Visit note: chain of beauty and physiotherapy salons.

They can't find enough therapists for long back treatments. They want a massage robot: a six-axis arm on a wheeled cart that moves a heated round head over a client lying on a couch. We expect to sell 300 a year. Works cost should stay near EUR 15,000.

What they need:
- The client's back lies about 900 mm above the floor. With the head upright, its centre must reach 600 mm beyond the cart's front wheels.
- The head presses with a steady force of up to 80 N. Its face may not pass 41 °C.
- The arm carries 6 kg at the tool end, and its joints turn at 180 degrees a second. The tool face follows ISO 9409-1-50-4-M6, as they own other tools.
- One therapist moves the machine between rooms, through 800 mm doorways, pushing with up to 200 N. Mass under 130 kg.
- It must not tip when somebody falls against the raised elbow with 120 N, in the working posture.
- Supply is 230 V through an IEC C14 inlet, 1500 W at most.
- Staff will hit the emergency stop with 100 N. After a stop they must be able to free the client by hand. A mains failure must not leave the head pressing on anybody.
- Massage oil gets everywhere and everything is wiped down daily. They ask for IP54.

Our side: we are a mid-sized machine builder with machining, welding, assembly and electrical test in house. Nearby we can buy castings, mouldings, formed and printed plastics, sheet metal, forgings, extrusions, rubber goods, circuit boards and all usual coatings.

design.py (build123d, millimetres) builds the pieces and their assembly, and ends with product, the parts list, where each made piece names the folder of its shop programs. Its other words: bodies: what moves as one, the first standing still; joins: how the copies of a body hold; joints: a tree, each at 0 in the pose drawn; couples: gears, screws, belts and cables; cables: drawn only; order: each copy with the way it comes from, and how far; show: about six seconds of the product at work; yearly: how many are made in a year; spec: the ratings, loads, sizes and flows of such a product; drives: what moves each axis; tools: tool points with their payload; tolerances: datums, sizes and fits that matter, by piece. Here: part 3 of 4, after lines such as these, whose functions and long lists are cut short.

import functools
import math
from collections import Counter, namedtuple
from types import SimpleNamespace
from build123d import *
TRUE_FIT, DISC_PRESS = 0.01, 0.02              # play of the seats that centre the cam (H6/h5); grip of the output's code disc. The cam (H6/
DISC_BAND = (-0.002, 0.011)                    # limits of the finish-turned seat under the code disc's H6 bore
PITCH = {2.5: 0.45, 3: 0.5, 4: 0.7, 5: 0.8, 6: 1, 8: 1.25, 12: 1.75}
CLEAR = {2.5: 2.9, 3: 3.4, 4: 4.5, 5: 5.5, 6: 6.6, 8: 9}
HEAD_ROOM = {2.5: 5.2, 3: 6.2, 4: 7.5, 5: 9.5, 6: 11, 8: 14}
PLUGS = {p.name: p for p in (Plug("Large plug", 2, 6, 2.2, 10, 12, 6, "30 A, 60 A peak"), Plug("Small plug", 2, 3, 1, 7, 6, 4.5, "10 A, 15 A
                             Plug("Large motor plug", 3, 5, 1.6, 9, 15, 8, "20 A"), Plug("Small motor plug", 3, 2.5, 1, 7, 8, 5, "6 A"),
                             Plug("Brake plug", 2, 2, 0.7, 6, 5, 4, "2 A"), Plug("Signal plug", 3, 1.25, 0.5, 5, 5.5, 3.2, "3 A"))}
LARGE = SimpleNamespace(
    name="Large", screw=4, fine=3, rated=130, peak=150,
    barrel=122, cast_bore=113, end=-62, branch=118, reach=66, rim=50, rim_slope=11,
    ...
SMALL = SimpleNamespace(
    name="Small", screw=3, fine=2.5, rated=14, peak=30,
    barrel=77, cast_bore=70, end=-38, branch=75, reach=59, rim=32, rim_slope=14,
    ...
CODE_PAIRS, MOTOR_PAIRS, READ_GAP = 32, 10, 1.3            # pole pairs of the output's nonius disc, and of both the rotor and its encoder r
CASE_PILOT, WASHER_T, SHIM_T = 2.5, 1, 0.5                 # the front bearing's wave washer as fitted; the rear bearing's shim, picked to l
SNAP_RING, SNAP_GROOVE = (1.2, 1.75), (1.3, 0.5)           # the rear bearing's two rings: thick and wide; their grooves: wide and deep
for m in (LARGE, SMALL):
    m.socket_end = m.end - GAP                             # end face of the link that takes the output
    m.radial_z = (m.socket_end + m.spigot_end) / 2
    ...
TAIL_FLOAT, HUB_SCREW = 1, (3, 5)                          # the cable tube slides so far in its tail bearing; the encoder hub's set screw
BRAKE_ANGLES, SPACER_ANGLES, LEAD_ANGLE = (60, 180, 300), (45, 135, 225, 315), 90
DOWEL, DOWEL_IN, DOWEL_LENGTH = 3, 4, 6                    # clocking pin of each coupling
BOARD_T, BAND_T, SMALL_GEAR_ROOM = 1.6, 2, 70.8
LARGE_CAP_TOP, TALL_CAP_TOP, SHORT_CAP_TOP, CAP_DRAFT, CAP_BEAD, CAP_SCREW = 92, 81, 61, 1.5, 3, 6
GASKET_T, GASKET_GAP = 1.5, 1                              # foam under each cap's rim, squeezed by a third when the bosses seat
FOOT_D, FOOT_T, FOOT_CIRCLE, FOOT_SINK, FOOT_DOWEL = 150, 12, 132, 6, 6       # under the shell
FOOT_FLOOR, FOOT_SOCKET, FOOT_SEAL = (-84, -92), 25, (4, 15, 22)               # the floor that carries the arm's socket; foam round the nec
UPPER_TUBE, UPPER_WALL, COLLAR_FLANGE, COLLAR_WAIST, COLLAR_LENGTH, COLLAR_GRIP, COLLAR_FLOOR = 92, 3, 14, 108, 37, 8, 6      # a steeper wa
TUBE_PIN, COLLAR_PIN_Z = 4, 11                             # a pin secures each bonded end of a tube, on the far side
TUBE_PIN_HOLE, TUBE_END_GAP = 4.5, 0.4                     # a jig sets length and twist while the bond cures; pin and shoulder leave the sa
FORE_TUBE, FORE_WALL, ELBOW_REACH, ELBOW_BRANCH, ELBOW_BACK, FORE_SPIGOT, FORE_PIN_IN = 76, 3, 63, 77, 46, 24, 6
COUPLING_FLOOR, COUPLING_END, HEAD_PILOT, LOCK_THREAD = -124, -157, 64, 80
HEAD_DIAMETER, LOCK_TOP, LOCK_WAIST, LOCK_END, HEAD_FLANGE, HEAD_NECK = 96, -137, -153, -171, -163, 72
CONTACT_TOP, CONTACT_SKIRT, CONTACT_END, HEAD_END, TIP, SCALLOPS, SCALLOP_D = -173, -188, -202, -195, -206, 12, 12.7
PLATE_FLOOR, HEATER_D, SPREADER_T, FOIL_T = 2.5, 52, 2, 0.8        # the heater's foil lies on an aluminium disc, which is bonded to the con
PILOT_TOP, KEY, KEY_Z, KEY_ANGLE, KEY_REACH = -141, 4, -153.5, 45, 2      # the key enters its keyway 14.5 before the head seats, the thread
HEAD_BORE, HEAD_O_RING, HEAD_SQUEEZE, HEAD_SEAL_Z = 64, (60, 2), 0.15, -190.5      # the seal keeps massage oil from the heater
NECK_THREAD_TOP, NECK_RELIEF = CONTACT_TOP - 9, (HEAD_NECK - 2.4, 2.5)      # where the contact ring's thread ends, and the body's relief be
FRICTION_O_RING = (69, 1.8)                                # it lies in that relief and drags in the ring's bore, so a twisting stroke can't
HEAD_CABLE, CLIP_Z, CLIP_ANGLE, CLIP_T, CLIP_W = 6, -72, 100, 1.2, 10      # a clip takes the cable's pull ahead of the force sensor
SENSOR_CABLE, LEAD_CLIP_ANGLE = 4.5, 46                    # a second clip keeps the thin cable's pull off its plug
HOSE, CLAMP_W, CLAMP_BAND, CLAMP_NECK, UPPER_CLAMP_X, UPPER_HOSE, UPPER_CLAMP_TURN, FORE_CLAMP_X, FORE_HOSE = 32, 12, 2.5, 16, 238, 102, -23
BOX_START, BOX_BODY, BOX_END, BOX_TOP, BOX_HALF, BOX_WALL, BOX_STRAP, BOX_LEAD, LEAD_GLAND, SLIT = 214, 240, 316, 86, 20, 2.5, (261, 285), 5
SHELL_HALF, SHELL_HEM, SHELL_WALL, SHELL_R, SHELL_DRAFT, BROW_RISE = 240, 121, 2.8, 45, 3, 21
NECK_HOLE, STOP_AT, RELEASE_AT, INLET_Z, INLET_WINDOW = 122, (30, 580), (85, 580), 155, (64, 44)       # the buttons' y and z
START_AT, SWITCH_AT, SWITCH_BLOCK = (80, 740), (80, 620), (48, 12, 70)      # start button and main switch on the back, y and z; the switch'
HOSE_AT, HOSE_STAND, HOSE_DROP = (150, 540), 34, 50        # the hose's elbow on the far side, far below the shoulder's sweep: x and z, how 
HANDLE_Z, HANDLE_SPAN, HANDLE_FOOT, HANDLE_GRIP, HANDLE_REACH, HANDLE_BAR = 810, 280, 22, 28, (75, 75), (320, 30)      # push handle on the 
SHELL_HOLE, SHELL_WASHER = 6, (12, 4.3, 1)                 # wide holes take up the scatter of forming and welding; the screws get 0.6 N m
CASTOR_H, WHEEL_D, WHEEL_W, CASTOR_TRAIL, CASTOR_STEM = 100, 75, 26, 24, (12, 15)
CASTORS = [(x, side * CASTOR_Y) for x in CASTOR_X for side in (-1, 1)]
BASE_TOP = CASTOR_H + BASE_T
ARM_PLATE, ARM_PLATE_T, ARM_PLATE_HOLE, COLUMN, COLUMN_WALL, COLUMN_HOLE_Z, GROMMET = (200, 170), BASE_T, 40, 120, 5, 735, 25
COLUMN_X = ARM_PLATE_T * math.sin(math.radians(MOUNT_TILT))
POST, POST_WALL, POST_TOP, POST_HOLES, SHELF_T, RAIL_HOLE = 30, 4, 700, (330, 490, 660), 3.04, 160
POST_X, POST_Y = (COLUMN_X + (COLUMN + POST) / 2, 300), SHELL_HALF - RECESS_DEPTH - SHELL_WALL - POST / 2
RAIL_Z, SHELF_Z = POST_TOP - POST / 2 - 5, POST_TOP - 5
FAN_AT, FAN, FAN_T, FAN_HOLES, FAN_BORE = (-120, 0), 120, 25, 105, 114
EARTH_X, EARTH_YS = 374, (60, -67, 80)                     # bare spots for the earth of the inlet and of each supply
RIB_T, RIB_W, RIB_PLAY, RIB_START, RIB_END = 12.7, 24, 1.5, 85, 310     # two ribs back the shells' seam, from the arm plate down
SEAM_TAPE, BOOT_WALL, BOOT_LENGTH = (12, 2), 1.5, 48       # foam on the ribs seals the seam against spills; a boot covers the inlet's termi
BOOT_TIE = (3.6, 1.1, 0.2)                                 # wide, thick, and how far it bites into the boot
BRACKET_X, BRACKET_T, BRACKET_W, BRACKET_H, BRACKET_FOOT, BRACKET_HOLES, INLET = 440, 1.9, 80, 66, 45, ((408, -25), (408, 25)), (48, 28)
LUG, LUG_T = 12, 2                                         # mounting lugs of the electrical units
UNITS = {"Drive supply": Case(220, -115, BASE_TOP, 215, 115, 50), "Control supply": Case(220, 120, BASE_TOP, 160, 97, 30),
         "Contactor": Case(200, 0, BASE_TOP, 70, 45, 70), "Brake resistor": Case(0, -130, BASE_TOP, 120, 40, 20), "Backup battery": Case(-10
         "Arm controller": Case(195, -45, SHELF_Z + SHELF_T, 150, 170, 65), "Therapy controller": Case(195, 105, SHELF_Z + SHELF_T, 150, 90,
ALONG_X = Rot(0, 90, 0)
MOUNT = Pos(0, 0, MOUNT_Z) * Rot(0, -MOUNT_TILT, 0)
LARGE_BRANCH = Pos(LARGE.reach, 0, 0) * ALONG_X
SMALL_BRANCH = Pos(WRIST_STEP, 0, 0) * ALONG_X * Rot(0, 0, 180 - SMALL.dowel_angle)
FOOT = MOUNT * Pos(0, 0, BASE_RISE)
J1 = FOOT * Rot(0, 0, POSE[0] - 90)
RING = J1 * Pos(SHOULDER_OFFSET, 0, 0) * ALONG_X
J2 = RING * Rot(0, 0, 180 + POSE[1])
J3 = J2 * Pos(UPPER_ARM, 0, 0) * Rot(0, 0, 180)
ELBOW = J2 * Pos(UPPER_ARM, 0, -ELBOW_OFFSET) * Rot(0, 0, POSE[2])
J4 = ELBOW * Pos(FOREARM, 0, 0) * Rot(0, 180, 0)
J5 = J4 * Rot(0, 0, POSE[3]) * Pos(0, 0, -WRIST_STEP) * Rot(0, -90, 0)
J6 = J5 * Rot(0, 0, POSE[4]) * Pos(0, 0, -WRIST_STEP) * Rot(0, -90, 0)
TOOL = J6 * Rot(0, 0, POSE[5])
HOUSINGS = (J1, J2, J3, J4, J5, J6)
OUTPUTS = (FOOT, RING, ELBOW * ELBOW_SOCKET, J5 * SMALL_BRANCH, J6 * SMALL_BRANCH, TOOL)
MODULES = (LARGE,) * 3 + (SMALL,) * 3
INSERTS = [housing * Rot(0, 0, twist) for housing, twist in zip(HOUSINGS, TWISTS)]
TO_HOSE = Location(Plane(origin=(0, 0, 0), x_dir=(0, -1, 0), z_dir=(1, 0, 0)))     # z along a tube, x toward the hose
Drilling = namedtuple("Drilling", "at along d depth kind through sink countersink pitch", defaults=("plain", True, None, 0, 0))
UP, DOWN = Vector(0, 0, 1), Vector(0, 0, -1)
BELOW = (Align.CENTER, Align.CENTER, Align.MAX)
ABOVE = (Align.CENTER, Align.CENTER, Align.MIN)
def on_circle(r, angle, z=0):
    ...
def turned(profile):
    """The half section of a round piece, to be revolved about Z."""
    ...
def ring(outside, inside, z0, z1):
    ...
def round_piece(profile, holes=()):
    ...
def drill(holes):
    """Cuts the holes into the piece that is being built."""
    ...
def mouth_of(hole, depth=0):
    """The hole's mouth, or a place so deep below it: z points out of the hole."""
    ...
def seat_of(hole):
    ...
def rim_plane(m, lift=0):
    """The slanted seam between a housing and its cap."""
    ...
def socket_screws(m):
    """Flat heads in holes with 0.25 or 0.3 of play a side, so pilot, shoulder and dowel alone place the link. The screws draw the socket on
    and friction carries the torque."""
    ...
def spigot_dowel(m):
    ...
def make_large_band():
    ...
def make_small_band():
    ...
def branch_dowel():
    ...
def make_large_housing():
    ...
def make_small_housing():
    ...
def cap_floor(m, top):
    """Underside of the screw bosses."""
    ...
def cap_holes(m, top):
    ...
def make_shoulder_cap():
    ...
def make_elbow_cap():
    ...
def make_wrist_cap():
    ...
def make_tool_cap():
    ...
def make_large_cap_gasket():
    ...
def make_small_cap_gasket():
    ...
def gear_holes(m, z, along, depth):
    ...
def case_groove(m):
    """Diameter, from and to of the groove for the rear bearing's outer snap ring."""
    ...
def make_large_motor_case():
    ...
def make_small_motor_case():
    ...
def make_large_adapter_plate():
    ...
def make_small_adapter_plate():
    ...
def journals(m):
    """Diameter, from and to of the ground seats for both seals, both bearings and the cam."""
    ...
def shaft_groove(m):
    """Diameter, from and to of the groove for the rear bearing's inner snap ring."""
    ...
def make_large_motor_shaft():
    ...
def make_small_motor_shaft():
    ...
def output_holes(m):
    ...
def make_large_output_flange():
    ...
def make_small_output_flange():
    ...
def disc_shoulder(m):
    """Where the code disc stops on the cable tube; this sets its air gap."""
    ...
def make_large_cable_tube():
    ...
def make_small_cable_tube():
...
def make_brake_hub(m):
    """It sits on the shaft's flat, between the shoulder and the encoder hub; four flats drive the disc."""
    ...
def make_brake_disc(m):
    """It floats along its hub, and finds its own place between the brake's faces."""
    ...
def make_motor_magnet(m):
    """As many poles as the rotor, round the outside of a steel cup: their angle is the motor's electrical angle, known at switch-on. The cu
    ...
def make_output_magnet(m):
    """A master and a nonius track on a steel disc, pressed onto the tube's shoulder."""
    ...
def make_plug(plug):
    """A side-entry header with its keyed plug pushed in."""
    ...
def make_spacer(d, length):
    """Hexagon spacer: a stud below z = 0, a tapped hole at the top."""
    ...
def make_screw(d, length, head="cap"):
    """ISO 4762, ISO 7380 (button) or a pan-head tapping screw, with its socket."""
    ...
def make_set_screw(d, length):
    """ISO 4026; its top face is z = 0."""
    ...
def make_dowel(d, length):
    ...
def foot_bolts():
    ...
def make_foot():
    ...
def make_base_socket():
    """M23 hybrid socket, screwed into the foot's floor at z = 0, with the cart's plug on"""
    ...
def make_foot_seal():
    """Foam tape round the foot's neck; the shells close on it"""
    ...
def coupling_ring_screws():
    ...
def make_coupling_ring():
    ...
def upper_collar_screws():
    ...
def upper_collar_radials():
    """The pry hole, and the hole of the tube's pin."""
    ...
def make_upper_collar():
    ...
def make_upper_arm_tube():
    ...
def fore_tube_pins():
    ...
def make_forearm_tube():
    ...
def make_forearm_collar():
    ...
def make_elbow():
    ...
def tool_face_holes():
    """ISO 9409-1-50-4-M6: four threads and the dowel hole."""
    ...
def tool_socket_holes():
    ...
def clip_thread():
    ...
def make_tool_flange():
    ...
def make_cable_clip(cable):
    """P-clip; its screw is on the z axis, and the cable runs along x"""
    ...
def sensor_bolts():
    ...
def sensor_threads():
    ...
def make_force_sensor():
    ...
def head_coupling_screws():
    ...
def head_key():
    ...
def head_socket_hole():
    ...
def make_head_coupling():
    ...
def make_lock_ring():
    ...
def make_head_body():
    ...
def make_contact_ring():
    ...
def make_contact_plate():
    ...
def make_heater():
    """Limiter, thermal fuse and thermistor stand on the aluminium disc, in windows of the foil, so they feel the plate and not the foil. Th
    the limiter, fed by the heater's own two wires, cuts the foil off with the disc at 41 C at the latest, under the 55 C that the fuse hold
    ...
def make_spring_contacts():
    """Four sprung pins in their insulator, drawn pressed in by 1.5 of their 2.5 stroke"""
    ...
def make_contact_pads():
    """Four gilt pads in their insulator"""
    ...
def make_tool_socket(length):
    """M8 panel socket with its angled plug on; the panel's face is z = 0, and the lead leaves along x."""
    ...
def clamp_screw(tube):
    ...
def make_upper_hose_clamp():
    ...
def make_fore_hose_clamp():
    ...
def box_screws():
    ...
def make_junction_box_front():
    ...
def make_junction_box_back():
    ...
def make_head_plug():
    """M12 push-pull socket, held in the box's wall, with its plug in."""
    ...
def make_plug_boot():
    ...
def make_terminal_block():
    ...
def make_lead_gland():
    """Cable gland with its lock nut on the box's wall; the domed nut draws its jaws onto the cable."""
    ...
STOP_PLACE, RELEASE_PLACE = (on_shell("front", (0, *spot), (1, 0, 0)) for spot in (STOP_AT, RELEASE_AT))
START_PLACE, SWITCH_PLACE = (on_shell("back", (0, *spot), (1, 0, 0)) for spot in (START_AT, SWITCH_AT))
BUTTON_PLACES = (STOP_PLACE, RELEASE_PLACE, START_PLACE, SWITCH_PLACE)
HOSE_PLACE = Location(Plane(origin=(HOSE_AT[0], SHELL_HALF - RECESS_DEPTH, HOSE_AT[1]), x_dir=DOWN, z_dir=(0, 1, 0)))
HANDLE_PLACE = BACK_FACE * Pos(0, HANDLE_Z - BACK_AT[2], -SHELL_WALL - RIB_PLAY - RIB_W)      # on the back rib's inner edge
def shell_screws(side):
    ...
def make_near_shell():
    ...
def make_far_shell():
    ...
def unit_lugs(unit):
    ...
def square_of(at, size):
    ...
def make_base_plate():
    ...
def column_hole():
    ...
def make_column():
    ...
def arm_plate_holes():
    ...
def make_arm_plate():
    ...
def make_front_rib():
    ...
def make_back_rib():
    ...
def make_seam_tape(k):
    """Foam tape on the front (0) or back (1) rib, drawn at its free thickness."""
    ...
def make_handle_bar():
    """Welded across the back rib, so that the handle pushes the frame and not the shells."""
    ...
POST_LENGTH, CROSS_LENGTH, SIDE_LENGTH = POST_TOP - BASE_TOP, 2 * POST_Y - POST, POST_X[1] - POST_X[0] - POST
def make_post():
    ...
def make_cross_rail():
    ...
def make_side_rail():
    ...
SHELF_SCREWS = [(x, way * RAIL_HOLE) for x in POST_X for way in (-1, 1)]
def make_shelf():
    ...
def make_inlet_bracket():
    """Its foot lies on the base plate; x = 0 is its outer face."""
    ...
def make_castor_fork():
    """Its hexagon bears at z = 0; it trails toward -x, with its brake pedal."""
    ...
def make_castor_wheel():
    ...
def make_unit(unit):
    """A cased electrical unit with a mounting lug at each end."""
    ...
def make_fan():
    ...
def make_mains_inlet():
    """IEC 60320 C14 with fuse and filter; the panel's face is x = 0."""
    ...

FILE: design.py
def make_inlet_boot():
    """Pushed over the inlet's back; the wires leave by its window. x as on the inlet."""
    size = [side - 0.2 for side in INLET]
    with BuildPart() as boot:
        with Locations((-4, 0, 0)):
            Box(BOOT_LENGTH, *(side + 2 * BOOT_WALL for side in size), align=(Align.MAX, Align.CENTER, Align.CENTER))
            fillet(boot.edges().filter_by(Axis.X), BOOT_WALL)
            Box(BOOT_LENGTH - BOOT_WALL, *size, align=(Align.MAX, Align.CENTER, Align.CENTER), mode=Mode.SUBTRACT)
            Box(2 * BOOT_LENGTH + 2, size[0] - 8, size[1] - 8, mode=Mode.SUBTRACT)
    return boot.part


def make_boot_tie():
    """Drawn tight round the boot, so that it stays on the terminals. x as on the inlet."""
    (width, thick, bite), (wide, high) = BOOT_TIE, (side - 0.2 + 2 * (BOOT_WALL - BOOT_TIE[2]) for side in INLET)
    with BuildPart() as tie:
        with BuildSketch(Plane.YZ.offset(-BOOT_LENGTH / 4)):
            RectangleRounded(wide + 2 * thick, high + 2 * thick, BOOT_WALL - bite + thick)
            with Locations((0, high / 2)):
                Rectangle(6, 5, align=(Align.CENTER, Align.MIN))
            RectangleRounded(wide, high, BOOT_WALL - bite, mode=Mode.SUBTRACT)
        extrude(amount=-width)
    return tie.part


def handle_screws():
    return [Drilling(Vector(side * HANDLE_SPAN / 2, 0, 50), DOWN, CLEAR[8], 50, sink=(HEAD_ROOM[8], 37)) for side in (-1, 1)]


def make_push_handle():
    """A tube between two cranked legs; their feet stand on z = 0."""
    with BuildPart() as handle:
        for screw in handle_screws():
            with Locations((screw.at.X, 0, 0)):
                Cylinder(HANDLE_FOOT / 2, screw.depth, align=ABOVE)
            with BuildSketch(Plane.YZ.offset(screw.at.X)):
                with Locations((4, screw.depth - 7)):
                    Circle(6)
                with Locations(HANDLE_REACH):
                    Circle(HANDLE_GRIP / 2 + 2)
                make_hull()
            extrude(amount=HANDLE_FOOT / 2 - 2, both=True)
        with BuildSketch(Plane.YZ):
            with Locations(HANDLE_REACH):
                Circle(HANDLE_GRIP / 2)
        extrude(amount=HANDLE_SPAN / 2, both=True)
        drill([screw._replace(at=screw.at + UP * 10, depth=screw.depth + 10, sink=(screw.sink[0], screw.sink[1] + 10)) for screw in handle_screws()])
    return handle.part


def make_stop_button():
    return round_piece([(0, -40), (22, -40), (22, 0), (30, 0), (30, 4), (22, 6), (22, 14), (40, 15), (40, 21), (32, 26), (14, 28), (0, 28)])


def make_release_button():
    return round_piece([(0, -40), (22, -40), (22, 0), (30, 0), (30, 10, 1), (22, 10), (22, 16), (36, 16), (36, 25, 3), (0, 25)])


def make_start_button():
    return round_piece([(0, -40), (22, -40), (22, 0), (30, 0), (30, 10, 1), (24, 10), (24, 9), (0, 9)])


def make_switch_handle():
    """Its bar takes a padlock in the off position."""
    with BuildPart() as handle:
        revolve(turned([(0, -24), (22, -24), (22, 0), (54, 0), (54, 6, 1), (40, 6), (40, 14, 1), (0, 14)]), Axis.Z)
        with BuildSketch(Plane.XY.offset(14)):
            SlotOverall(38, 10, rotation=90)
        extrude(amount=16)
        drill([Drilling(Vector(5, 10, 22), Vector(-1, 0, 0), 6, 11)])
    return handle.part


def make_main_switch():
    """Its yoke clips onto the handle's barrel."""
    size, front, back = SWITCH_BLOCK
    with BuildPart() as block:
        with BuildSketch(Plane.XY.offset(-front)):
            RectangleRounded(size, size, 4)
        extrude(amount=front - back)
        Cylinder(11, 24, align=BELOW, mode=Mode.SUBTRACT)
    return block.part


def make_panel_nut(d):
    with BuildPart() as nut:
        with BuildSketch(Plane.XY.offset(-SHELL_WALL)):
            RegularPolygon(d / 2 + 4, 6, major_radius=False)
            Circle(d / 2, mode=Mode.SUBTRACT)
        extrude(amount=-5)
    return nut.part


def make_hose_gland():
    """An elbow that plugs onto its panel socket; the hose leaves along x."""
    with BuildPart() as gland:
        revolve(turned([(0, -14), (40, -14), (40, 0), (50, 0), (50, 10, 1), (42, 10), (42, HOSE_STAND + 22, 8), (0, HOSE_STAND + 22)]), Axis.Z)
        spout = [(0, 0), (40, 0), (40, HOSE_DROP - 16), (44, HOSE_DROP - 16), (44, HOSE_DROP, 2), (HOSE + 0.4, HOSE_DROP), (HOSE + 0.4, HOSE_DROP - 20), (0, HOSE_DROP - 20)]
        revolve(turned(spout).moved(Pos(0, 0, HOSE_STAND) * ALONG_X), Axis((0, 0, HOSE_STAND), (1, 0, 0)))
    return gland.part


def make_grommet():
    return round_piece([(16, 2), (31, 2), (31, 0), (GROMMET, 0), (GROMMET, -COLUMN_WALL), (28, -COLUMN_WALL), (GROMMET, -COLUMN_WALL - 2), (16, -COLUMN_WALL - 2)])


def make_post_plug():
    with BuildPart() as plug:
        with BuildSketch():
            RectangleRounded(POST, POST, 2 * POST_WALL)
        extrude(amount=4)
        with BuildSketch():
            RectangleRounded(POST - 2 * POST_WALL + 0.04, POST - 2 * POST_WALL + 0.04, POST_WALL)
            Rectangle(POST - 3 * POST_WALL, POST - 3 * POST_WALL, mode=Mode.SUBTRACT)
        extrude(amount=-12)
    return plug.part


def make_washer(outside, bore, thickness):
    return round_piece(ring(outside, bore, 0, thickness))


def make_earth_lug():
    with BuildPart() as lug:
        with BuildSketch():
            with Locations((0, -5)):
                SlotOverall(19, 9, rotation=90)
            Circle(CLEAR[4] / 2, mode=Mode.SUBTRACT)
        extrude(amount=1)
    return lug.part


# ================================================================ places
def housings(m):
    return [place for place, size in zip(HOUSINGS, MODULES) if size is m]


def outputs(m):
    return [place for place, size in zip(OUTPUTS, MODULES) if size is m]


def at(places, piece, spots=(Location(),)):
    """A copy at each spot of each place."""
    return [place * spot * piece for place in places for spot in spots]


def seats(holes):
    return [seat_of(h) for h in holes]


def heights(*zs):
    return [Pos(0, 0, z) for z in zs]


def spacer_spots(m, z):
    return [Pos(on_circle(m.spacer_r, a, z)) * Rot(0, 0, a + 30) for a in SPACER_ANGLES]


def lug_spots(m):
    return [Pos(on_circle(m.lug_r, a, m.lug_top)) * Rot(0, 0, a + 30) for a in m.lug_angles]


def pin_spots(holes):
    return [mouth_of(h, h.depth) for h in holes]


def plug_places(name):
    return [housing * place for k, housing in enumerate(HOUSINGS) for plug, place in fitted_plugs(k).values() if plug.name == name]


def hub_screw_spot(m):
    """The set screw's tip stands on the shaft's flat."""
    return Pos(m.shaft_tip / 2 - m.flat + HUB_SCREW[1], 0, hub_thread(m)[0].at.Z) * ALONG_X


def on_tool(hole, along):
    """A radial hole's mouth on the tool: z points out of it, x along the tool's axis."""
    return TOOL * Location(Plane(origin=hole.at, x_dir=along, z_dir=-hole.along))


CAP_TOPS = (LARGE_CAP_TOP,) * 3 + (TALL_CAP_TOP, TALL_CAP_TOP, SHORT_CAP_TOP)
COLLARS = (J2 * LARGE_BRANCH, J3 * LARGE_BRANCH)
FORE_TUBE_PLACE = ELBOW * Pos(ELBOW_REACH + TUBE_END_GAP, 0, 0) * ALONG_X
FORE_COLLAR = J4 * SMALL_BRANCH
UPPER_CLAMP = J2 * Pos(UPPER_CLAMP_X, 0, 0) * TO_HOSE * Rot(0, 0, -UPPER_CLAMP_TURN)
FORE_CLAMP = ELBOW * Pos(FORE_CLAMP_X, 0, 0) * TO_HOSE
BOX = ELBOW * TO_HOSE
HEAD_PLUG = BOX * Pos(FORE_HOSE, 0, BOX_END)
TOOL_PLUGS = [on_tool(h, DOWN) for h in tool_socket_holes()]
HEAD_SOCKET = on_tool(head_socket_hole()[0], UP)
CLIP_PLACE, LEAD_CLIP = (on_tool(h, DOWN) for h in clip_thread())
CASTOR_PLACES = [Pos(x, y, CASTOR_H) * Rot(0, 0, 180 * (x > 0)) for x, y in CASTORS]
WHEEL_SPOT = Pos(-CASTOR_TRAIL, 0, WHEEL_D / 2 - CASTOR_H) * Rot(90, 0, 0)
COLUMN_PLACE = Pos(COLUMN_X, 0, BASE_TOP)
RIB_PLACE = Pos(0, RIB_T / 2, 0) * Rot(90, 0, 0)
EARTH_PLACES = [Pos(EARTH_X, y, BASE_TOP) * Rot(0, 0, -90 * (k > 0)) for k, y in enumerate(EARTH_YS)]

if __name__ == "__main__":
    L, S = LARGE, SMALL
    assembly = Compound(children=[
        Pos(0, 0, CASTOR_H) * make_base_plate(),  # Base plate-1
        COLUMN_PLACE * make_column(),  # Column-1
        MOUNT * Pos(0, 0, -ARM_PLATE_T) * make_arm_plate(),  # Arm plate-1
        *at([Pos(x, side * POST_Y, BASE_TOP) * Rot(0, 0, 180 * (side < 0)) for side in (-1, 1) for x in POST_X], make_post()),  # Post
        *at([Pos(x, side * POST_Y, POST_TOP) for side in (-1, 1) for x in POST_X], make_post_plug()),  # Post plug
        *at([Pos(x, CROSS_LENGTH / 2, RAIL_Z) * Rot(90, 0, 0) for x in POST_X], make_cross_rail()),  # Cross rail
        *at([Pos(POST_X[0] + POST / 2, side * POST_Y, RAIL_Z) * ALONG_X for side in (-1, 1)], make_side_rail()),  # Side rail
        RIB_PLACE * make_front_rib(),  # Front rib-1
        RIB_PLACE * make_back_rib(),  # Back rib-1
        HANDLE_PLACE * Pos(0, 0, -RIB_T) * make_handle_bar(),  # Handle bar-1
        Rot(90, 0, 0) * make_seam_tape(0),  # Front seam tape-1
        Rot(90, 0, 0) * make_seam_tape(1),  # Back seam tape-1
        HANDLE_PLACE * make_push_handle(),  # Push handle-1
        *at([HANDLE_PLACE], make_screw(8, 25), seats(handle_screws())),  # Handle screw
        Pos(0, 0, SHELF_Z) * make_shelf(),  # Shelf-1
        *at([Pos(*p, SHELF_Z + SHELF_T) for p in SHELF_SCREWS], make_screw(4, 10)),  # Shelf screw
        *at(CASTOR_PLACES, make_castor_fork()),  # Castor fork
        *at(CASTOR_PLACES, make_castor_wheel(), [WHEEL_SPOT]),  # Castor wheel
        Pos(UNITS["Drive supply"][:3]) * make_unit(UNITS["Drive supply"]),  # Drive supply-1
        Pos(UNITS["Control supply"][:3]) * make_unit(UNITS["Control supply"]),  # Control supply-1
        Pos(UNITS["Contactor"][:3]) * make_unit(UNITS["Contactor"]),  # Contactor-1
        Pos(UNITS["Brake resistor"][:3]) * make_unit(UNITS["Brake resistor"]),  # Brake resistor-1
        Pos(UNITS["Backup battery"][:3]) * make_unit(UNITS["Backup battery"]),  # Backup battery-1
        Pos(UNITS["Arm controller"][:3]) * make_unit(UNITS["Arm controller"]),  # Arm controller-1
        Pos(UNITS["Therapy controller"][:3]) * make_unit(UNITS["Therapy controller"]),  # Therapy controller-1
        *at([Pos(*p, u.z + LUG_T) for u in UNITS.values() for p in unit_lugs(u)], make_screw(4, 10)),  # Unit screw
        Pos(*FAN_AT, BASE_TOP) * make_fan(),  # Fan-1
        *at([Pos(*p, BASE_TOP + FAN_T) for p in square_of(FAN_AT, FAN_HOLES)], make_screw(4, 30)),  # Fan screw
        Pos(BRACKET_X, 0, BASE_TOP) * make_inlet_bracket(),  # Inlet bracket-1
        *at([Pos(*p, BASE_TOP + BRACKET_T) for p in BRACKET_HOLES], make_screw(4, 10)),  # Bracket screw
        Pos(BRACKET_X, 0, INLET_Z) * make_mains_inlet(),  # Mains inlet-1
        Pos(BRACKET_X, 0, INLET_Z) * make_inlet_boot(),  # Inlet boot-1
        Pos(BRACKET_X, 0, INLET_Z) * make_boot_tie(),  # Boot tie-1
        *at(EARTH_PLACES, make_earth_lug()),  # Earth lug
        *at(EARTH_PLACES, make_washer(8, 4.3, 0.5), heights(1)),  # Earth washer
        *at(EARTH_PLACES, make_screw(4, 10), heights(1.5)),  # Earth screw
        COLUMN_PLACE * mouth_of(column_hole()[0]) * make_grommet(),  # Grommet-1
        Location() * make_near_shell(),  # Near shell-1
        Location() * make_far_shell(),  # Far shell-1
        *at(seats(shell_screws(-1) + shell_screws(1)), make_washer(*SHELL_WASHER)),  # Shell washer
        *at(seats(shell_screws(-1) + shell_screws(1)), make_screw(4, 8, "button"), heights(SHELL_WASHER[2])),  # Shell screw
        STOP_PLACE * make_stop_button(),  # Stop button-1
        RELEASE_PLACE * make_release_button(),  # Release button-1
        START_PLACE * make_start_button(),  # Start button-1
        SWITCH_PLACE * make_switch_handle(),  # Switch handle-1
        SWITCH_PLACE * make_main_switch(),  # Main switch-1
        *at(BUTTON_PLACES, make_panel_nut(22)),  # Button nut
        HOSE_PLACE * make_hose_gland(),  # Hose gland-1
        HOSE_PLACE * make_panel_nut(40),  # Hose gland nut-1

        FOOT * make_foot(),  # Foot-1

        FOOT * Pos(0, 0, FOOT_FLOOR[1]) * make_base_socket(),  # Base socket-1
        MOUNT * make_foot_seal(),  # Foot seal-1
        *at([FOOT], make_screw(8, 25), seats(foot_bolts())),  # Foot bolt
        *at([MOUNT * Pos(0, 0, -ARM_PLATE_T)], make_dowel(FOOT_DOWEL, 16), pin_spots(arm_plate_holes()[4:])),  # Foot dowel
        RING * make_coupling_ring(),  # Coupling ring-1
        *at([RING], make_screw(4, 16), seats(coupling_ring_screws())),  # Ring screw
        *at(COLLARS, make_upper_collar()),  # Upper collar
        *at(COLLARS, make_screw(4, 16), seats(upper_collar_screws())),  # Upper collar screw
        *at(housings(L), make_dowel(DOWEL, DOWEL_LENGTH), pin_spots(branch_dowel())),  # Branch dowel
        COLLARS[0] * Pos(0, 0, COLLAR_FLOOR + TUBE_END_GAP) * make_upper_arm_tube(),  # Upper arm tube-1
        *at(COLLARS, make_dowel(TUBE_PIN, 16), [mouth_of(upper_collar_radials()[1], 16)]),  # Upper arm pin
        ELBOW * make_elbow(),  # Elbow-1
        FORE_TUBE_PLACE * make_forearm_tube(),  # Forearm tube-1
        *at([FORE_TUBE_PLACE], make_dowel(TUBE_PIN, 8), [mouth_of(h, 8) for h in fore_tube_pins()]),  # Forearm pin
        FORE_COLLAR * make_forearm_collar(),  # Forearm collar-1

        *at(housings(L), make_large_housing()),  # Large housing
        *at(housings(L), make_large_motor_case()),  # Large motor case
        *at(housings(L), make_stator(L)),  # Large stator
        *at(housings(L), make_large_adapter_plate()),  # Large adapter plate
        *at(housings(L), make_shaft_seal(L.seal), [Pos(0, 0, L.seal_z + L.seal[2]) * Rot(180, 0, 0)]),  # Large shaft seal
        *at(housings(L), make_o_ring(L.o_ring), heights(L.gear_back + 0.375 * L.o_ring[1])),  # Large O-ring
        *at(housings(L), make_wave_washer(L), heights(L.front_bearing - WASHER_T)),  # Large wave washer
        *at(housings(L), make_snap_ring(case_groove(L)[0], -1), heights(L.rear_bearing - SNAP_RING[0])),  # Large bore ring
        *at(housings(L), make_snap_ring(shaft_groove(L)[0], 1), heights(L.rear_bearing + L.bearing[2])),  # Large shaft ring
        *at(housings(L), make_bearing_shim(L), heights(L.case_back - SHIM_T)),  # Large bearing shim
        *at(housings(L), make_outer_ring(L.bearing), heights(L.front_bearing, L.rear_bearing)),  # Large bearing outer ring
        *at(housings(L), make_inner_ring(L.bearing), heights(L.front_bearing, L.rear_bearing)),  # Large bearing inner ring
        *at(housings(L), make_large_motor_shaft()),  # Large motor shaft
        *at(housings(L), make_rotor(L)),  # Large rotor
        *at(housings(L), make_wave_generator(L)),  # Large wave generator
        *at(housings(L), make_flexspline(L)),  # Large flexspline
        *at(housings(L), make_output_bearing(L)),  # Large crossed roller bearing
        *at(housings(L), make_screw(L.screw, L.gear_screw), seats(gear_holes(L, L.race[0], UP, 1))),  # Large gear screw
        *at(housings(L), make_brake_body(L)),  # Large brake body
        *at(housings(L), make_brake_disc(L)),  # Large brake disc
        *at(housings(L), make_brake_hub(L)),  # Large brake hub
        *at(housings(L), make_screw(L.fine, L.brake_screw), seats(brake_holes(L))),  # Large brake screw
        *at(housings(L), make_large_encoder_hub()),  # Large encoder hub
        *at(housings(L), make_set_screw(*HUB_SCREW), [hub_screw_spot(L)]),  # Large hub screw
        *at(housings(L), make_motor_magnet(L)),  # Large motor encoder ring
        *at(housings(L), make_outer_ring(L.tail), heights(L.tail_z)),  # Large tail outer ring
        *at(housings(L), make_spacer(L.fine, L.board_z - L.case_back), spacer_spots(L, L.case_back)),  # Large board spacer
        *at(housings(L), make_large_drive_board(), heights(L.board_z)),  # Large drive board
        *at(housings(L), make_screw(L.fine, 6), spacer_spots(L, L.board_z + BOARD_T)),  # Large board screw
        *at(housings(L), make_large_lead_bush()),  # Large lead bush
        *at(plug_places("Large plug"), make_plug(L.power_plug)),  # Large plug
        *at(plug_places("Large motor plug"), make_plug(L.motor_plug)),  # Large motor plug
        *at(housings(L), make_large_cap_gasket(), [rim_plane(L, -GASKET_GAP).location]),  # Large cap gasket
        *at(housings(L), make_spacer(L.fine, cap_floor(L, LARGE_CAP_TOP) - L.lug_top), lug_spots(L)),  # Large cap spacer
        *at([J1, J2], make_shoulder_cap()),  # Shoulder cap
        J3 * make_elbow_cap(),  # Elbow cap-1
        *at(housings(L), make_screw(L.fine, CAP_SCREW), seats(cap_holes(L, LARGE_CAP_TOP))),  # Large cap screw
        *at(outputs(L), make_circular_spline(L)),  # Large circular spline
        *at(outputs(L), make_large_output_flange()),  # Large output flange
        *at(outputs(L), make_shaft_seal(L.nose_seal), heights(L.out - L.nose_seal[2])),  # Large flange seal
        *at(outputs(L), make_o_ring(L.flange_o_ring), heights(L.out - 0.375 * L.flange_o_ring[1])),  # Large flange O-ring
        *at(outputs(L), make_screw(L.screw, L.out_screw), seats(output_holes(L))),  # Large output screw
        *at(outputs(L), make_dowel(DOWEL, DOWEL_LENGTH), pin_spots(spigot_dowel(L))),  # Large output dowel
        *at(outputs(L), make_large_cable_tube()),  # Large cable tube
        *at(INSERTS[:3], make_lead_insert(L)),  # Large lead insert
        *at(outputs(L), make_inner_ring(L.tail), heights(L.tail_z)),  # Large tail inner ring
        *at(outputs(L), make_output_magnet(L)),  # Large output encoder ring
        *at(outputs(L), make_screw(L.radial, L.radial_screw), seats(socket_screws(L))),  # Large radial screw
        *at(outputs(L), make_large_band()),  # Large band

        *at(housings(S), make_small_housing()),  # Small housing
        *at(housings(S), make_small_motor_case()),  # Small motor case
        *at(housings(S), make_stator(S)),  # Small stator
        *at(housings(S), make_small_adapter_plate()),  # Small adapter plate
        *at(housings(S), make_shaft_seal(S.seal), [Pos(0, 0, S.seal_z + S.seal[2]) * Rot(180, 0, 0)]),  # Small shaft seal
        *at(housings(S), make_o_ring(S.o_ring), heights(S.gear_back + 0.375 * S.o_ring[1])),  # Small O-ring
        *at(housings(S), make_wave_washer(S), heights(S.front_bearing - WASHER_T)),  # Small wave washer
        *at(housings(S), make_snap_ring(case_groove(S)[0], -1), heights(S.rear_bearing - SNAP_RING[0])),  # Small bore ring
        *at(housings(S), make_snap_ring(shaft_groove(S)[0], 1), heights(S.rear_bearing + S.bearing[2])),  # Small shaft ring
        *at(housings(S), make_bearing_shim(S), heights(S.case_back - SHIM_T)),  # Small bearing shim
        *at(housings(S), make_outer_ring(S.bearing), heights(S.front_bearing, S.rear_bearing)),  # Small bearing outer ring
        *at(housings(S), make_inner_ring(S.bearing), heights(S.front_bearing, S.rear_bearing)),  # Small bearing inner ring
        *at(housings(S), make_small_motor_shaft()),  # Small motor shaft
        *at(housings(S), make_rotor(S)),  # Small rotor
        *at(housings(S), make_wave_generator(S)),  # Small wave generator
        *at(housings(S), make_flexspline(S)),  # Small flexspline
        *at(housings(S), make_output_bearing(S)),  # Small crossed roller bearing
        *at(housings(S), make_screw(S.screw, S.gear_screw), seats(gear_holes(S, S.race[0], UP, 1))),  # Small gear screw
        *at(housings(S), make_brake_body(S)),  # Small brake body
        *at(housings(S), make_brake_disc(S)),  # Small brake disc
        *at(housings(S), make_brake_hub(S)),  # Small brake hub
        *at(housings(S), make_screw(S.fine, S.brake_screw), seats(brake_holes(S))),  # Small brake screw
        *at(housings(S), make_small_encoder_hub()),  # Small encoder hub
        *at(housings(S), make_set_screw(*HUB_SCREW), [hub_screw_spot(S)]),  # Small hub screw
        *at(housings(S), make_motor_magnet(S)),  # Small motor encoder ring
        *at(housings(S), make_outer_ring(S.tail), heights(S.tail_z)),  # Small tail outer ring
        *at(housings(S), make_spacer(S.fine, S.board_z - S.case_back), spacer_spots(S, S.case_back)),  # Small board spacer
        *at(housings(S), make_small_drive_board(), heights(S.board_z)),  # Small drive board
        *at(housings(S), make_screw(S.fine, 6), spacer_spots(S, S.board_z + BOARD_T)),  # Small board screw
        *at(housings(S), make_small_lead_bush()),  # Small lead bush
        *at(plug_places("Small plug"), make_plug(S.power_plug)),  # Small plug
        *at(plug_places("Small motor plug"), make_plug(S.motor_plug)),  # Small motor plug
        *at(housings(S), make_small_cap_gasket(), [rim_plane(S, -GASKET_GAP).location]),  # Small cap gasket
        *at([J4, J5], make_spacer(S.fine, cap_floor(S, TALL_CAP_TOP) - S.lug_top), lug_spots(S)),  # Wrist cap spacer
        *at([J6], make_spacer(S.fine, cap_floor(S, SHORT_CAP_TOP) - S.lug_top), lug_spots(S)),  # Tool cap spacer
        *at([J4, J5], make_wrist_cap()),  # Wrist cap
        J6 * make_tool_cap(),  # Tool cap-1
        *at([p * s for p, top in zip(HOUSINGS[3:], CAP_TOPS[3:]) for s in seats(cap_holes(S, top))], make_screw(S.fine, CAP_SCREW)),  # Small cap screw
        *at(outputs(S), make_circular_spline(S)),  # Small circular spline
        *at(outputs(S), make_small_output_flange()),  # Small output flange
        *at(outputs(S), make_shaft_seal(S.nose_seal), heights(S.out - S.nose_seal[2])),  # Small flange seal
        *at(outputs(S), make_o_ring(S.flange_o_ring), heights(S.out - 0.375 * S.flange_o_ring[1])),  # Small flange O-ring
        *at(outputs(S), make_screw(S.screw, S.out_screw), seats(output_holes(S))),  # Small output screw
        *at([*outputs(S), FORE_COLLAR], make_dowel(DOWEL, DOWEL_LENGTH), pin_spots(spigot_dowel(S))),  # Small output dowel
        *at(outputs(S), make_small_cable_tube()),  # Small cable tube
        *at(INSERTS[3:], make_lead_insert(S)),  # Small lead insert
        *at(outputs(S), make_inner_ring(S.tail), heights(S.tail_z)),  # Small tail inner ring
        *at(outputs(S), make_output_magnet(S)),  # Small output encoder ring
        *at([*outputs(S), FORE_COLLAR], make_screw(S.radial, S.radial_screw, "button"), seats(socket_screws(S))),  # Small radial screw
        *at([*outputs(S), FORE_COLLAR], make_small_band()),  # Small band
        *at(plug_places("Brake plug"), make_plug(PLUGS["Brake plug"])),  # Brake plug
        *at(plug_places("Signal plug"), make_plug(PLUGS["Signal plug"])),  # Signal plug

        TOOL * make_tool_flange(),  # Tool flange-1
        *at([TOOL], make_dowel(6, 10), pin_spots(tool_face_holes()[4:])),  # Tool dowel
        *at(TOOL_PLUGS, make_tool_socket(14)),  # Tool socket
        CLIP_PLACE * make_cable_clip(HEAD_CABLE),  # Cable clip-1
        LEAD_CLIP * make_cable_clip(SENSOR_CABLE),  # Lead clip-1
        *at([CLIP_PLACE, LEAD_CLIP], make_screw(4, 8, "button"), heights(2 * CLIP_T)),  # Clip screw
        TOOL * make_force_sensor(),  # Force sensor-1
        *at([TOOL], make_screw(6, 16), seats(sensor_bolts())),  # Sensor bolt
        TOOL * make_head_coupling(),  # Head coupling-1
        *at([TOOL], make_screw(4, 10), seats(head_coupling_screws())),  # Coupling screw
        *at([TOOL], make_dowel(KEY, 8), [mouth_of(h, 8) for h in head_key()]),  # Head key
        HEAD_SOCKET * make_tool_socket(9),  # Head socket-1
        TOOL * make_spring_contacts(),  # Spring contacts-1
        TOOL * make_lock_ring(),  # Lock ring-1
        TOOL * make_head_body(),  # Head body-1
        TOOL * make_contact_pads(),  # Contact pads-1
        TOOL * make_contact_plate(),  # Contact plate-1
        TOOL * Pos(0, 0, HEAD_SEAL_Z) * make_o_ring(HEAD_O_RING),  # Head O-ring-1
        TOOL * Pos(0, 0, TIP + PLATE_FLOOR) * make_heater(),  # Heater-1
        TOOL * Pos(0, 0, NECK_THREAD_TOP + NECK_RELIEF[1] / 2) * make_o_ring(FRICTION_O_RING),  # Friction O-ring-1
        TOOL * make_contact_ring(),  # Contact ring-1

        UPPER_CLAMP * make_upper_hose_clamp(),  # Upper hose clamp-1
        FORE_CLAMP * make_fore_hose_clamp(),  # Fore hose clamp-1
        *at([UPPER_CLAMP * seat_of(clamp_screw(UPPER_TUBE)), FORE_CLAMP * seat_of(clamp_screw(FORE_TUBE))], make_screw(3, CLAMP_NECK, "button")),  # Clamp screw
        *at([BOX], make_screw(2.9, 13, "pan"), seats(box_screws())),  # Box screw
        BOX * make_junction_box_front(),  # Junction box front-1
        BOX * make_junction_box_back(),  # Junction box back-1
        BOX * make_terminal_block(),  # Terminal block-1
        HEAD_PLUG * make_head_plug(),  # Head plug-1
        HEAD_PLUG * make_plug_boot(),  # Plug boot-1
        BOX * Pos(BOX_LEAD, 0, BOX_END) * make_lead_gland(),  # Lead gland-1
    ])


# ================================================================ the product
WHITE, BLUE, METAL = "#f0efea paint", "#8fb4d4 plastic", "aluminium"
ALU, CAST_ALU, STEEL, STAINLESS = "aluminium 6061-T6", "aluminium A356", "mild steel S235", "stainless steel 304"       # the foundry delivers the castings in temper T6
CARRIER = ("shoulder", "upper arm", "upper arm", "forearm", "wrist 1", "wrist 2")      # the link that each joint's housing belongs to
DRIVEN = ("cart", "shoulder", "forearm", "wrist 1", "wrist 2", "tool")                 # the link that its output is screwed to
LINKS = ("cart", "shoulder", "upper arm", "forearm", "wrist 1", "wrist 2", "tool")
AXES = ("J1 base", "J2 shoulder", "J3 elbow", "J4 wrist 1", "J5 wrist 2", "J6 tool")
CAPS = ("Shoulder cap-1", "Shoulder cap-2", "Elbow cap-1", "Wrist cap-1", "Wrist cap-2", "Tool cap-1")


def xyz(v):
    return [round(c, 3) for c in v]


def point(place, *p):
    return (place * Pos(*p)).position


def way(place, *d):
    return point(place, *d) - place.position


def several(name, count, first=1):
    return [f"{name}-{k}" for k in range(first, first + count)]


def made(name, material, finish):
    return {name: {"folder": name.lower().replace(" ", "_"), "material": material, "finish": finish}}


def threads(holes):
    return [{"male": False, "d": h.d, "pitch": h.pitch or PITCH[h.d], "from": xyz(h.at), "to": xyz(h.at + h.along * h.depth)} for h in holes]


def thread(male, d, pitch, z0, z1):
    return {"male": male, "d": d, "pitch": pitch, "from": [0, 0, z0], "to": [0, 0, z1]}


def unit(what, finish, grams, **more):
    return {"bought": what, "finish": finish, "grams": grams, **more}


def spacer(d, length):
    return {"bought": f"hexagon spacer M{d} x {length:g}, male-female", "finish": "brass", "material": "brass C360",
            "threads": [thread(True, d, PITCH[d], 0, -2 * d), thread(False, d, PITCH[d], length, length - 7)]}


def lip_seal(size):
    return {"bought": "shaft seal G {} x {} x {}".format(*size), "finish": "black rubber", "material": "rubber NBR"}


def o_ring(size):
    return {"bought": "ORING {}x{}".format(*size), "material": "rubber NBR"}


def module_pieces(m, gear, gear_grams, motor, motor_grams, brake, brake_grams, bearing, tail):
    gear = f"strain wave reducer {gear}, ratio 100, hollow, with crossed roller bearing, cam bore H6"
    motor, brake = f"frameless servo motor 48 V {motor}, {MOTOR_PAIRS} pole pairs", f"spring-applied brake 48 V {brake}, with floating disc and hub"
    pieces = {"flexspline": unit(gear, "steel", gear_grams[0]), "crossed roller bearing": unit(gear, "blackened steel", gear_grams[1]),
              "circular spline": unit(gear, "steel", gear_grams[2], threads=threads(spline_threads(m))), "wave generator": unit(gear, "steel", gear_grams[3]),
              "stator": unit(motor, "copper", motor_grams[0]), "rotor": unit(motor, "blackened steel", motor_grams[1]),
              "brake body": unit(brake, "blackened steel", brake_grams[0]), "brake disc": unit(brake, "steel", brake_grams[1]), "brake hub": unit(brake, "steel", brake_grams[2]),
              "bearing outer ring": {"bought": bearing}, "bearing inner ring": {"bought": bearing},
              "tail outer ring": {"bought": tail, "finish": "steel", "material": "bearing steel 100Cr6"},
              "tail inner ring": {"bought": tail, "finish": "steel", "material": "bearing steel 100Cr6"},
              "wave washer": {"bought": f"wave spring washer for a {m.bearing[1]} bore, free height 2.5, {2 * m.bearing[0]} N at {WASHER_T}", "finish": "steel", "material": "spring steel"},
              "bore ring": {"bought": f"flat snap ring for a {m.bearing[1]} bore, {SNAP_RING[0]} thick", "finish": "blackened steel", "material": "spring steel"},
              "shaft ring": {"bought": f"flat snap ring for a {m.bearing[0]} shaft, {SNAP_RING[0]} thick", "finish": "blackened steel", "material": "spring steel"},
              "bearing shim": {"bought": f"bearing shim for a {m.bearing[1]} bore, {SHIM_T} thick, from a set in steps of 0.025", "finish": "steel", "material": "spring steel"},
              "lead insert": {"bought": f"slit cable insert for a {m.tube[1]} bore, three leads", "finish": "black rubber", "material": "rubber NBR"},
              "shaft seal": lip_seal(m.seal), "flange seal": lip_seal(m.nose_seal), "O-ring": o_ring(m.o_ring), "flange O-ring": o_ring(m.flange_o_ring),
              "motor encoder ring": unit(f"radial multipole encoder ring on a steel cup, {MOTOR_PAIRS} pole pairs, bore {m.hub_seat}", "dark grey plastic", m.hub_seat / 2),
              "output encoder ring": unit(f"absolute nonius encoder disc on a steel hub, {CODE_PAIRS} pairs of {m.pole} poles, ground bore {m.disc_seat} H6", "dark grey plastic", m.code_disc / 4),
              "board spacer": spacer(m.fine, m.board_z - m.case_back), "hub screw": {"bought": "ISO4026 M{}x{}".format(*HUB_SCREW)},
              "gear screw": {"bought": f"ISO4762 M{m.screw}x{m.gear_screw}"}, "output screw": {"bought": f"ISO4762 M{m.screw}x{m.out_screw}"},
              "radial screw": {"bought": f"{'ISO4762' if m is LARGE else 'ISO7380'} M{m.radial}x{m.radial_screw}"}, "brake screw": {"bought": f"ISO4762 M{m.fine}x{m.brake_screw}"},
              "board screw": {"bought": f"ISO4762 M{m.fine}x6"}, "cap screw": {"bought": f"ISO4762 M{m.fine}x{CAP_SCREW}"},
              "output dowel": {"bought": f"ISO2338 {DOWEL}x{DOWEL_LENGTH}"}}
    out = {f"{m.name} {name}": what for name, what in pieces.items()}
    for name, material, finish in (("housing", CAST_ALU, WHITE), ("motor case", ALU, METAL), ("adapter plate", ALU, METAL), ("motor shaft", "alloy steel 42CrMo4", "steel"),
                                   ("output flange", "aluminium 7075-T6", METAL), ("cable tube", ALU, METAL), ("encoder hub", ALU, METAL),
                                   ("drive board", "FR4", "green plastic"), ("band", "rubber NBR", "#5c5c60 rubber"), ("cap gasket", "foam", "#b4b8bc rubber"), ("lead bush", "silicone", "black rubber")):
        out |= made(f"{m.name} {name}", material, finish)
    return out


def module_tolerances(m):
    """The press seats of bearings, cam and code disc."""
    def close(size, *rounds):
        return {"features": [{"at": xyz((-d / 2, 0, (z0 + z1) / 2)), "size": size} for d, z0, z1 in rounds]}
    return {f"{m.name} motor shaft": close("js5", *journals(m)[1:]),
            f"{m.name} cable tube": close(list(DISC_BAND), (m.disc_seat + DISC_PRESS, disc_shoulder(m), m.magnet_top))}


SEAM_FOAM = "self-adhesive closed-cell foam tape {} x {}".format(*SEAM_TAPE)
CASTOR, HEAD_CONNECTOR = "swivel castor 75 with brake and stem M12 x 15, 100 kg", "M12 push-pull socket and plug with bend relief, 4 poles"
pieces = {
    **module_pieces(LARGE, "size 25", (130, 500, 470, 150), "600 W, 76 mm, 1.9 N m rated, 5 N m peak", (540, 140), "3.2 N m 10 W", (330, 18, 22),
                    "BEARING 6805", "ball bearing 6703, 17 x 23 x 4"),
    **module_pieces(SMALL, "size 14", (40, 170, 150, 40), "100 W, 50 mm, 0.27 N m rated, 0.8 N m peak", (95, 25), "0.32 N m 5 W", (75, 2, 9),
                    "BEARING 6803", "ball bearing 6700, 10 x 15 x 4"),
    **{p.name: unit(f"keyed header and plug, {p.poles} poles at {p.pitch}, {p.amps}", "white plastic", round(p.length * p.width * p.height / 400, 1), material="PA6 V0") for p in PLUGS.values()},
    **made("Shoulder cap", "ABS", BLUE), **made("Elbow cap", "ABS", BLUE), **made("Wrist cap", "ABS", BLUE), **made("Tool cap", "ABS", BLUE),
    **made("Foot", ALU, WHITE), **made("Coupling ring", ALU, METAL), **made("Upper collar", ALU, WHITE), **made("Upper arm tube", ALU, WHITE),
    **made("Elbow", CAST_ALU, WHITE), **made("Forearm tube", ALU, WHITE), **made("Forearm collar", ALU, WHITE),
    **made("Tool flange", ALU, METAL), **made("Head coupling", ALU, METAL), **made("Lock ring", STAINLESS, "stainless steel"),
    **made("Head body", STAINLESS, "stainless steel"), **made("Contact plate", "stainless steel 316", "stainless steel"), **made("Contact ring", "acetal (POM)", "white plastic"),
    **made("Upper hose clamp", "acetal (POM)", "white plastic"), **made("Fore hose clamp", "acetal (POM)", "white plastic"),
    **made("Junction box front", "PA12", "white plastic"), **made("Junction box back", "PA12", "white plastic"),
    **made("Near shell", "ABS V0", "#f0efea plastic"), **made("Far shell", "ABS V0", "#f0efea plastic"),
    **{k: v for name in ("Base plate", "Column", "Arm plate", "Post", "Cross rail", "Side rail", "Front rib", "Back rib", "Handle bar") for k, v in made(name, STEEL, "dark grey paint").items()},
    **made("Shelf", STEEL, "zinc steel"), **made("Inlet bracket", "steel DC01", "zinc steel"),
    "Large cap spacer": spacer(LARGE.fine, cap_floor(LARGE, LARGE_CAP_TOP) - LARGE.lug_top),
    "Wrist cap spacer": spacer(SMALL.fine, cap_floor(SMALL, TALL_CAP_TOP) - SMALL.lug_top),
    "Tool cap spacer": spacer(SMALL.fine, cap_floor(SMALL, SHORT_CAP_TOP) - SMALL.lug_top),
    **{name: {"bought": size} for name, size in (
        ("Shelf screw", "ISO4762 M4x10"), ("Unit screw", "ISO4762 M4x10"), ("Upper arm pin", "ISO2338 4x16"), ("Fan screw", "ISO4762 M4x30"),
        ("Bracket screw", "ISO4762 M4x10"), ("Earth screw", "ISO4762 M4x10"), ("Shell screw", "ISO7380 M4x8"), ("Foot bolt", "ISO4762 M8x25"),
        ("Foot dowel", "ISO2338 6x16"), ("Ring screw", "ISO4762 M4x16"), ("Upper collar screw", "ISO4762 M4x16"), ("Branch dowel", "ISO2338 3x6"),
        ("Forearm pin", "ISO2338 4x8"), ("Tool dowel", "ISO2338 6x10"), ("Sensor bolt", "ISO4762 M6x16"), ("Coupling screw", "ISO4762 M4x10"),
        ("Head key", "ISO2338 4x8"), ("Clip screw", "ISO7380 M4x8"), ("Handle screw", "ISO4762 M8x25"), ("Clamp screw", "ISO7380 M3x16"), ("Box screw", "TAPPING 2.9x13"))},
    "Shell washer": unit("large washer ISO 7093 M4", "zinc steel", 0.8), "Earth washer": unit("serrated lock washer DIN 6798 A4.3", "zinc steel", 0.1), "Head O-ring": o_ring(HEAD_O_RING),
    "Friction O-ring": o_ring(FRICTION_O_RING),
    "Castor fork": unit(CASTOR, "zinc steel", 300, threads=[thread(True, CASTOR_STEM[0], PITCH[CASTOR_STEM[0]], CASTOR_STEM[1], 0)]), "Castor wheel": unit(CASTOR, "grey plastic", 120),
    "Drive supply": unit("medical power supply 230 V to 48 V 21 A 1000 W", METAL, 1900), "Control supply": unit("medical power supply 230 V to 24 V 8 A 200 W", METAL, 650),
    "Contactor": unit("two-channel safety contactor 48 V 30 A with a second pole and a break contact, monitored start input, coil 24 V, off delay 0.2 s", "yellow plastic", 350), "Brake resistor": unit("braking resistor 5 ohm 100 W", METAL, 220),
    "Backup battery": unit("DC UPS 48 V 25 A with LiFePO4 battery 2.5 Ah, charger, protection, thermistor, isolator terminals, mains-fail signal, run-down timer and fused outputs for 24 V and 48 V", "black paint", 1800),
    "Arm controller": unit("robot arm controller 48 V with electronic fuse 20 A, brake chopper and CAN with 120 ohm termination", "dark grey paint", 1500),
    "Therapy controller": unit("embedded computer 24 V 25 W with fused power outputs, thermistor input and Wi-Fi", "black paint", 700),
    "Fan": unit("fan 120 x 25, 24 V 3 W, with guard", "black plastic", 160),
    "Mains inlet": unit("IEC C14 snap-in inlet 230 V 10 A with fuse and filter", "black plastic", 90),
    "Inlet boot": unit("insulating boot for a mains inlet", "black rubber", 12, material="TPE"), "Boot tie": unit("cable tie 3.6 x 200", "black plastic", 1, material="PA6"),
    "Front seam tape": unit(SEAM_FOAM, "black rubber", 3, material="foam"), "Back seam tape": unit(SEAM_FOAM, "black rubber", 3, material="foam"),
    "Foot seal": unit("self-adhesive closed-cell foam tape 7 x 4", "#b4b8bc rubber", 2, material="foam"),
    "Push handle": unit(f"cranked tubular handle, {HANDLE_SPAN} centres, front mounting M8", METAL, 420),
    "Base socket": unit("M23 hybrid panel socket with leads, and plug: 2 poles 30 A, 4 poles 8 A", "chrome", 130, threads=[thread(True, FOOT_SOCKET, 1.5, FOOT_FLOOR[0] - FOOT_FLOOR[1], 0)]),
    "Cable clip": unit(f"P-clip for a {HEAD_CABLE} cable", "black plastic", 1, material="PA6"), "Lead clip": unit(f"P-clip for a {SENSOR_CABLE} cable", "black plastic", 1, material="PA6"),
    "Earth lug": unit("ring terminal M4", "brass", 1), "Grommet": unit("grommet for a 25 hole", "black rubber", 4, material="rubber EPDM"),
    "Stop button": unit("emergency stop button 22 mm, two break contacts", "#b01c28 plastic", 60, threads=[thread(True, 22, 1, 0, -14)]),
    "Release button": unit("palm button 22 mm, momentary, make contact 48 V 2 A", "black plastic", 35, threads=[thread(True, 22, 1, 0, -14)]),
    "Start button": unit("flush push button 22 mm, momentary, make contact 24 V, with lamp", "#2c5fb0 plastic", 30, threads=[thread(True, 22, 1, 0, -14)]),
    "Switch handle": unit("lockable rotary handle 22 mm", "black plastic", 40, threads=[thread(True, 22, 1, 0, -11)]),
    "Main switch": unit("clip-on main switch, two poles 230 V 16 A and one pole 48 V 32 A, shrouded terminals", "grey plastic", 150),
    "Button nut": unit("panel nut M22 x 1", "black plastic", 4, threads=[thread(False, 22, 1, -SHELL_WALL, -SHELL_WALL - 5)]),
    "Hose gland": unit("plug-in conduit elbow M40 with strain relief, 12 poles 6 A", "#55555a plastic", 110, threads=[thread(True, 40, 1.5, 0, -14)]),
    "Hose gland nut": unit("panel nut M40 x 1.5", "#55555a plastic", 6, threads=[thread(False, 40, 1.5, -SHELL_WALL, -SHELL_WALL - 5)]),
    "Tool socket": unit("M8 panel socket with leads and angled plug, 4 poles 60 V 4 A", "black plastic", 12, threads=[thread(True, 8, 1, 0, -14)]),
    "Head socket": unit("M8 panel socket with angled plug, 4 poles 4 A", "black plastic", 11, threads=[thread(True, 8, 1, 0, -9)]),
    "Force sensor": unit("six-axis force sensor 200 N, 9 to 48 V, CAN with 120 ohm termination, ISO 9409-1-50-4-M6", METAL, 260, threads=threads(sensor_threads())),
    "Spring contacts": unit("spring contact block, 4 pins 3 A", "black plastic", 10), "Contact pads": unit("contact pad block, 4 pads", "black plastic", 5),
    "Heater": unit("foil heater 24 V 40 W on an aluminium disc, with thermistor, independent electronic limiter 40 C +-1 K with its own thermistor, and thermal fuse 77 C", "#c8781e plastic", 17),
    "Head plug": unit(HEAD_CONNECTOR, "chrome", 40), "Plug boot": unit(HEAD_CONNECTOR, "black rubber", 4, material="TPE"),
    "Terminal block": unit("terminal block, 12 poles 6 A", "grey plastic", 14),
    "Lead gland": unit(f"cable gland M{LEAD_GLAND} with strain relief and lock nut, for 3 to 5 cable", "black plastic", 2, material="PA6"), "Post plug": unit("ribbed plug for square tube 30 x 4", "black plastic", 5, material="LDPE"),
}
pieces["Foot"]["threads"] = [thread(False, FOOT_SOCKET, 1.5, *FOOT_FLOOR)]
pieces["Head coupling"]["threads"] = [thread(True, LOCK_THREAD, 1.5, LOCK_TOP - 1, LOCK_TOP - 13)]
pieces["Lock ring"]["threads"] = [thread(False, LOCK_THREAD, 1.5, LOCK_TOP, LOCK_TOP - 12)]
pieces["Head body"]["threads"] = [thread(True, HEAD_NECK, 1.5, NECK_THREAD_TOP, HEAD_END)]
pieces["Contact ring"]["threads"] = [thread(False, HEAD_NECK, 1.5, NECK_THREAD_TOP, HEAD_END + 3)]

bodies = {name: [] for name in LINKS}
joins, joints, couples, drives, cables, modules, closing = [], [], [], [], [], [], []


def put(copies, direction=None, travel=40):
    step = {"put": [copies] if isinstance(copies, str) else list(copies)}
    return step if direction is None else {**step, "from": xyz(direction), "travel": travel}


def lead_in(copies, *moves):
    """The moves are listed from the pieces' place outward."""
    return {"put": list(copies), "path": [xyz(move) for move in moves]}


def each_from(copies, place, holes, travel):
    """Each goes in along its own hole."""
    return [put(name, -way(place, *h.along), travel) for name, h in zip(copies, holes)]


def collar_screws(index):
    """They slide along the tube into the cone, and come to it from the side."""
    place = COLLARS[index]
    return [lead_in([name], way(place, 0, 0, 50), way(place, h.at.X, h.at.Y, 0) * 0.6)
            for name, h in zip(several("Upper collar screw", 12, 12 * index + 1), upper_collar_screws())]


def group(name, *steps):
    return {"group": name, "steps": list(steps)}


def coupled(m, index, place, *approach):
    """Eight radial screws lock a spigot in its socket, and the band is stretched over their heads."""
    screws, travel = several(f"{m.name} radial screw", 8, 8 * index + 1), m.radial_screw + (10 if m is LARGE else 4)
    return [*(lead_in([name], way(place, *h.along) * -travel, *approach) for name, h in zip(screws, socket_screws(m))), {"put": [f"{m.name} band-{index + 1}"], "in_place": "opened"}]


plugs_so_far = Counter()
